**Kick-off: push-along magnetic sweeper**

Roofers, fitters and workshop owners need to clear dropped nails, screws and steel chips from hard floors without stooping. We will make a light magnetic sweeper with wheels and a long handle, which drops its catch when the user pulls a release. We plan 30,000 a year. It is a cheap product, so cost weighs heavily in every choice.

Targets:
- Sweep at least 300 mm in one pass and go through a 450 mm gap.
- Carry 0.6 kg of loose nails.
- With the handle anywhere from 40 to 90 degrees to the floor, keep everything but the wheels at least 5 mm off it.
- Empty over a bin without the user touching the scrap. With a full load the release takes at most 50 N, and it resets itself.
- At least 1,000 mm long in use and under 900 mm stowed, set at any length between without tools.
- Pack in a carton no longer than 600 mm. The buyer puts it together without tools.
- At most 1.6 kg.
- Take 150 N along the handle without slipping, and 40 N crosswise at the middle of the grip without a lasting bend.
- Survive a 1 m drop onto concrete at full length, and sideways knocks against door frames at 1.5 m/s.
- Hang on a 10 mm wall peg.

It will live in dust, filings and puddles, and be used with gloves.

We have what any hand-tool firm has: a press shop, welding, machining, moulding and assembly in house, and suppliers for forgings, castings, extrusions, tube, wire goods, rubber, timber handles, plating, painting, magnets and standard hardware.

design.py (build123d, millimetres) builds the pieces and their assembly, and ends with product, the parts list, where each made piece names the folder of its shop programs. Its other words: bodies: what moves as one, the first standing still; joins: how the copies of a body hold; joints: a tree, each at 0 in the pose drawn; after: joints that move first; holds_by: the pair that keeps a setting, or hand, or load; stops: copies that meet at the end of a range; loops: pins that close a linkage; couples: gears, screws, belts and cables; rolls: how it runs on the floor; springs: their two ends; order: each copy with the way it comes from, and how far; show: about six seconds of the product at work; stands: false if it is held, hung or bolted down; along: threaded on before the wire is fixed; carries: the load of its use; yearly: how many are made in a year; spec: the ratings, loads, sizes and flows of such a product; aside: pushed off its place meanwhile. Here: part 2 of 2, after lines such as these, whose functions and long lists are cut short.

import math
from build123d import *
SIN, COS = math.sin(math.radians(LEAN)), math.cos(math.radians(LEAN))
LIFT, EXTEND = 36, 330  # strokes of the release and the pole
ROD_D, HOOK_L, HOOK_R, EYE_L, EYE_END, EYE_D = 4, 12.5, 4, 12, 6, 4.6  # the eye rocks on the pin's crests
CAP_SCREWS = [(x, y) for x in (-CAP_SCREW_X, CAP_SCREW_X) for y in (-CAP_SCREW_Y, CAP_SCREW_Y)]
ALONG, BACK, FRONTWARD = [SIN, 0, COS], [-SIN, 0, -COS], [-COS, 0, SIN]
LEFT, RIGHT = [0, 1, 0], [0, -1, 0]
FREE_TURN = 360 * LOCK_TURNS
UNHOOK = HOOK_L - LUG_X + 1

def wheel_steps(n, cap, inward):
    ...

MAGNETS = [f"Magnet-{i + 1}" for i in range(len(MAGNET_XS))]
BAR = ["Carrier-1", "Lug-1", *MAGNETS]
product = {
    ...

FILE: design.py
    "order": [
        *wheel_steps(1, "Left cap-1", RIGHT),
        *wheel_steps(2, "Right cap-1", LEFT),
        {"group": "bar", "steps": [{"put": ["Carrier-1"]}, {"put": ["Lug-1"], "from": [0, 0, 1], "travel": 10},
                                   {"put": MAGNETS, "from": [0, 0, -1], "travel": 20}]},
        {"put": ["Housing-1"]},
        {"put": ["@bar"], "from": RIGHT, "travel": 360},
        {"put": ["Socket-1"], "from": RIGHT, "travel": 200},
        {"put": ["Socket screw-1", "Socket screw-2"], "from": [0, 0, 1], "travel": 15},
        # Seen through the open neck: the bar is pushed a little out of the housing, and back onto the hook; the caps keep it there
        {"put": ["Pull rod-1"], "path": [[0, HOOK_L / 2 - ROD_D / 4, 0], [80 * SIN, 0, 80 * COS]], "aside": {copy: [0, -UNHOOK, 0] for copy in BAR}},
        {"put": ["@end 1"], "from": LEFT, "travel": 25},
        {"put": ["@end 2"], "from": RIGHT, "travel": 25},
        {"put": [f"Cap screw-{i + 1}" for i in range(len(CAP_SCREWS))], "from": [0, 0, 1], "travel": 15},
        {"group": "stub", "steps": [{"put": ["Tube foot-1"]}, {"put": ["Stub tube-1"], "from": ALONG, "travel": 35},
                                    {"put": ["Release slide-1"], "from": ALONG, "travel": 190}]},
        {"put": ["@stub"], "from": ALONG, "travel": 95},
        {"put": ["Cross screw-1"], "from": RIGHT, "travel": 15},
        {"put": ["Cross screw-2"], "from": LEFT, "travel": 15},
        {"put": ["Slide pin-1"], "from": FRONTWARD, "travel": 35},  # the hook keeps the eye square, and the open tube shows it
        {"put": ["Return spring-1"], "from": ALONG, "travel": 130},
        {"put": ["Coupling-1"], "from": ALONG, "travel": 35},  # pressed in against a collet on the stub tube
        {"put": ["Catch button-1"], "from": ALONG, "travel": 95},
        {"group": "cone", "steps": [{"put": ["Lock cone-1"]}, {"put": ["Cone nut-1"], "from": ALONG, "travel": 20}]},
        {"group": "pole", "steps": [
            {"put": ["Lock plug-1"]},
            {"put": ["Lock screw-1"], "from": BACK, "travel": 60},
            {"put": ["Plug nut-1"], "from": ALONG, "travel": 25},
            {"put": ["Lock expander-1"], "from": ALONG, "travel": 30},  # it springs open over the nut and the stud's head
            {"put": ["@cone"], "from": ALONG, "travel": 20},
            {"put": ["Stop nut-1"], "from": ALONG, "travel": 15},
            {"put": ["Inner tube-1"], "from": BACK, "travel": 25},
            {"put": ["Outer tube-1"], "from": ALONG, "travel": 110},
            {"put": ["Collar-1"], "from": BACK, "travel": 410},
            {"put": ["Grip-1"], "from": ALONG, "travel": 115}]},
        {"put": ["@pole"], "from": ALONG, "travel": 65},
    ],
    "show": [
        {"move": {"roll": 300}, "seconds": 1.5},
        {"move": {"release": LIFT}, "seconds": 0.8},
        {"move": {"roll": 0}, "seconds": 1},
        {"move": {"release": 0}, "seconds": 0.5},
        {"move": {"twist": FREE_TURN}, "seconds": 0.6},
        {"move": {"length": -EXTEND}, "seconds": 1},
        {"move": {"length": 0}, "seconds": 1},
        {"move": {"twist": 0}, "seconds": 0.6},
    ],
    "stands": False,
    "carries": [{"on": ["Housing-1"], "newtons": 7.2}],  # 0.73 kg of nails
    "spec": {
        "size": [None, 397, None], "grams": 1380,
        "work": [{"drive": "release", "by": "hand", "out": "swing", "travel": 81, "newtons": 840}],  # 70 N on packed nails, 12 mm from the pivots
        "loads": [{"on": "Grip-1", "newtons": 150, "way": BACK}, {"joint": "release", "newtons": 150}, {"joint": "twist", "newton_metres": 2.5}],
    },
}
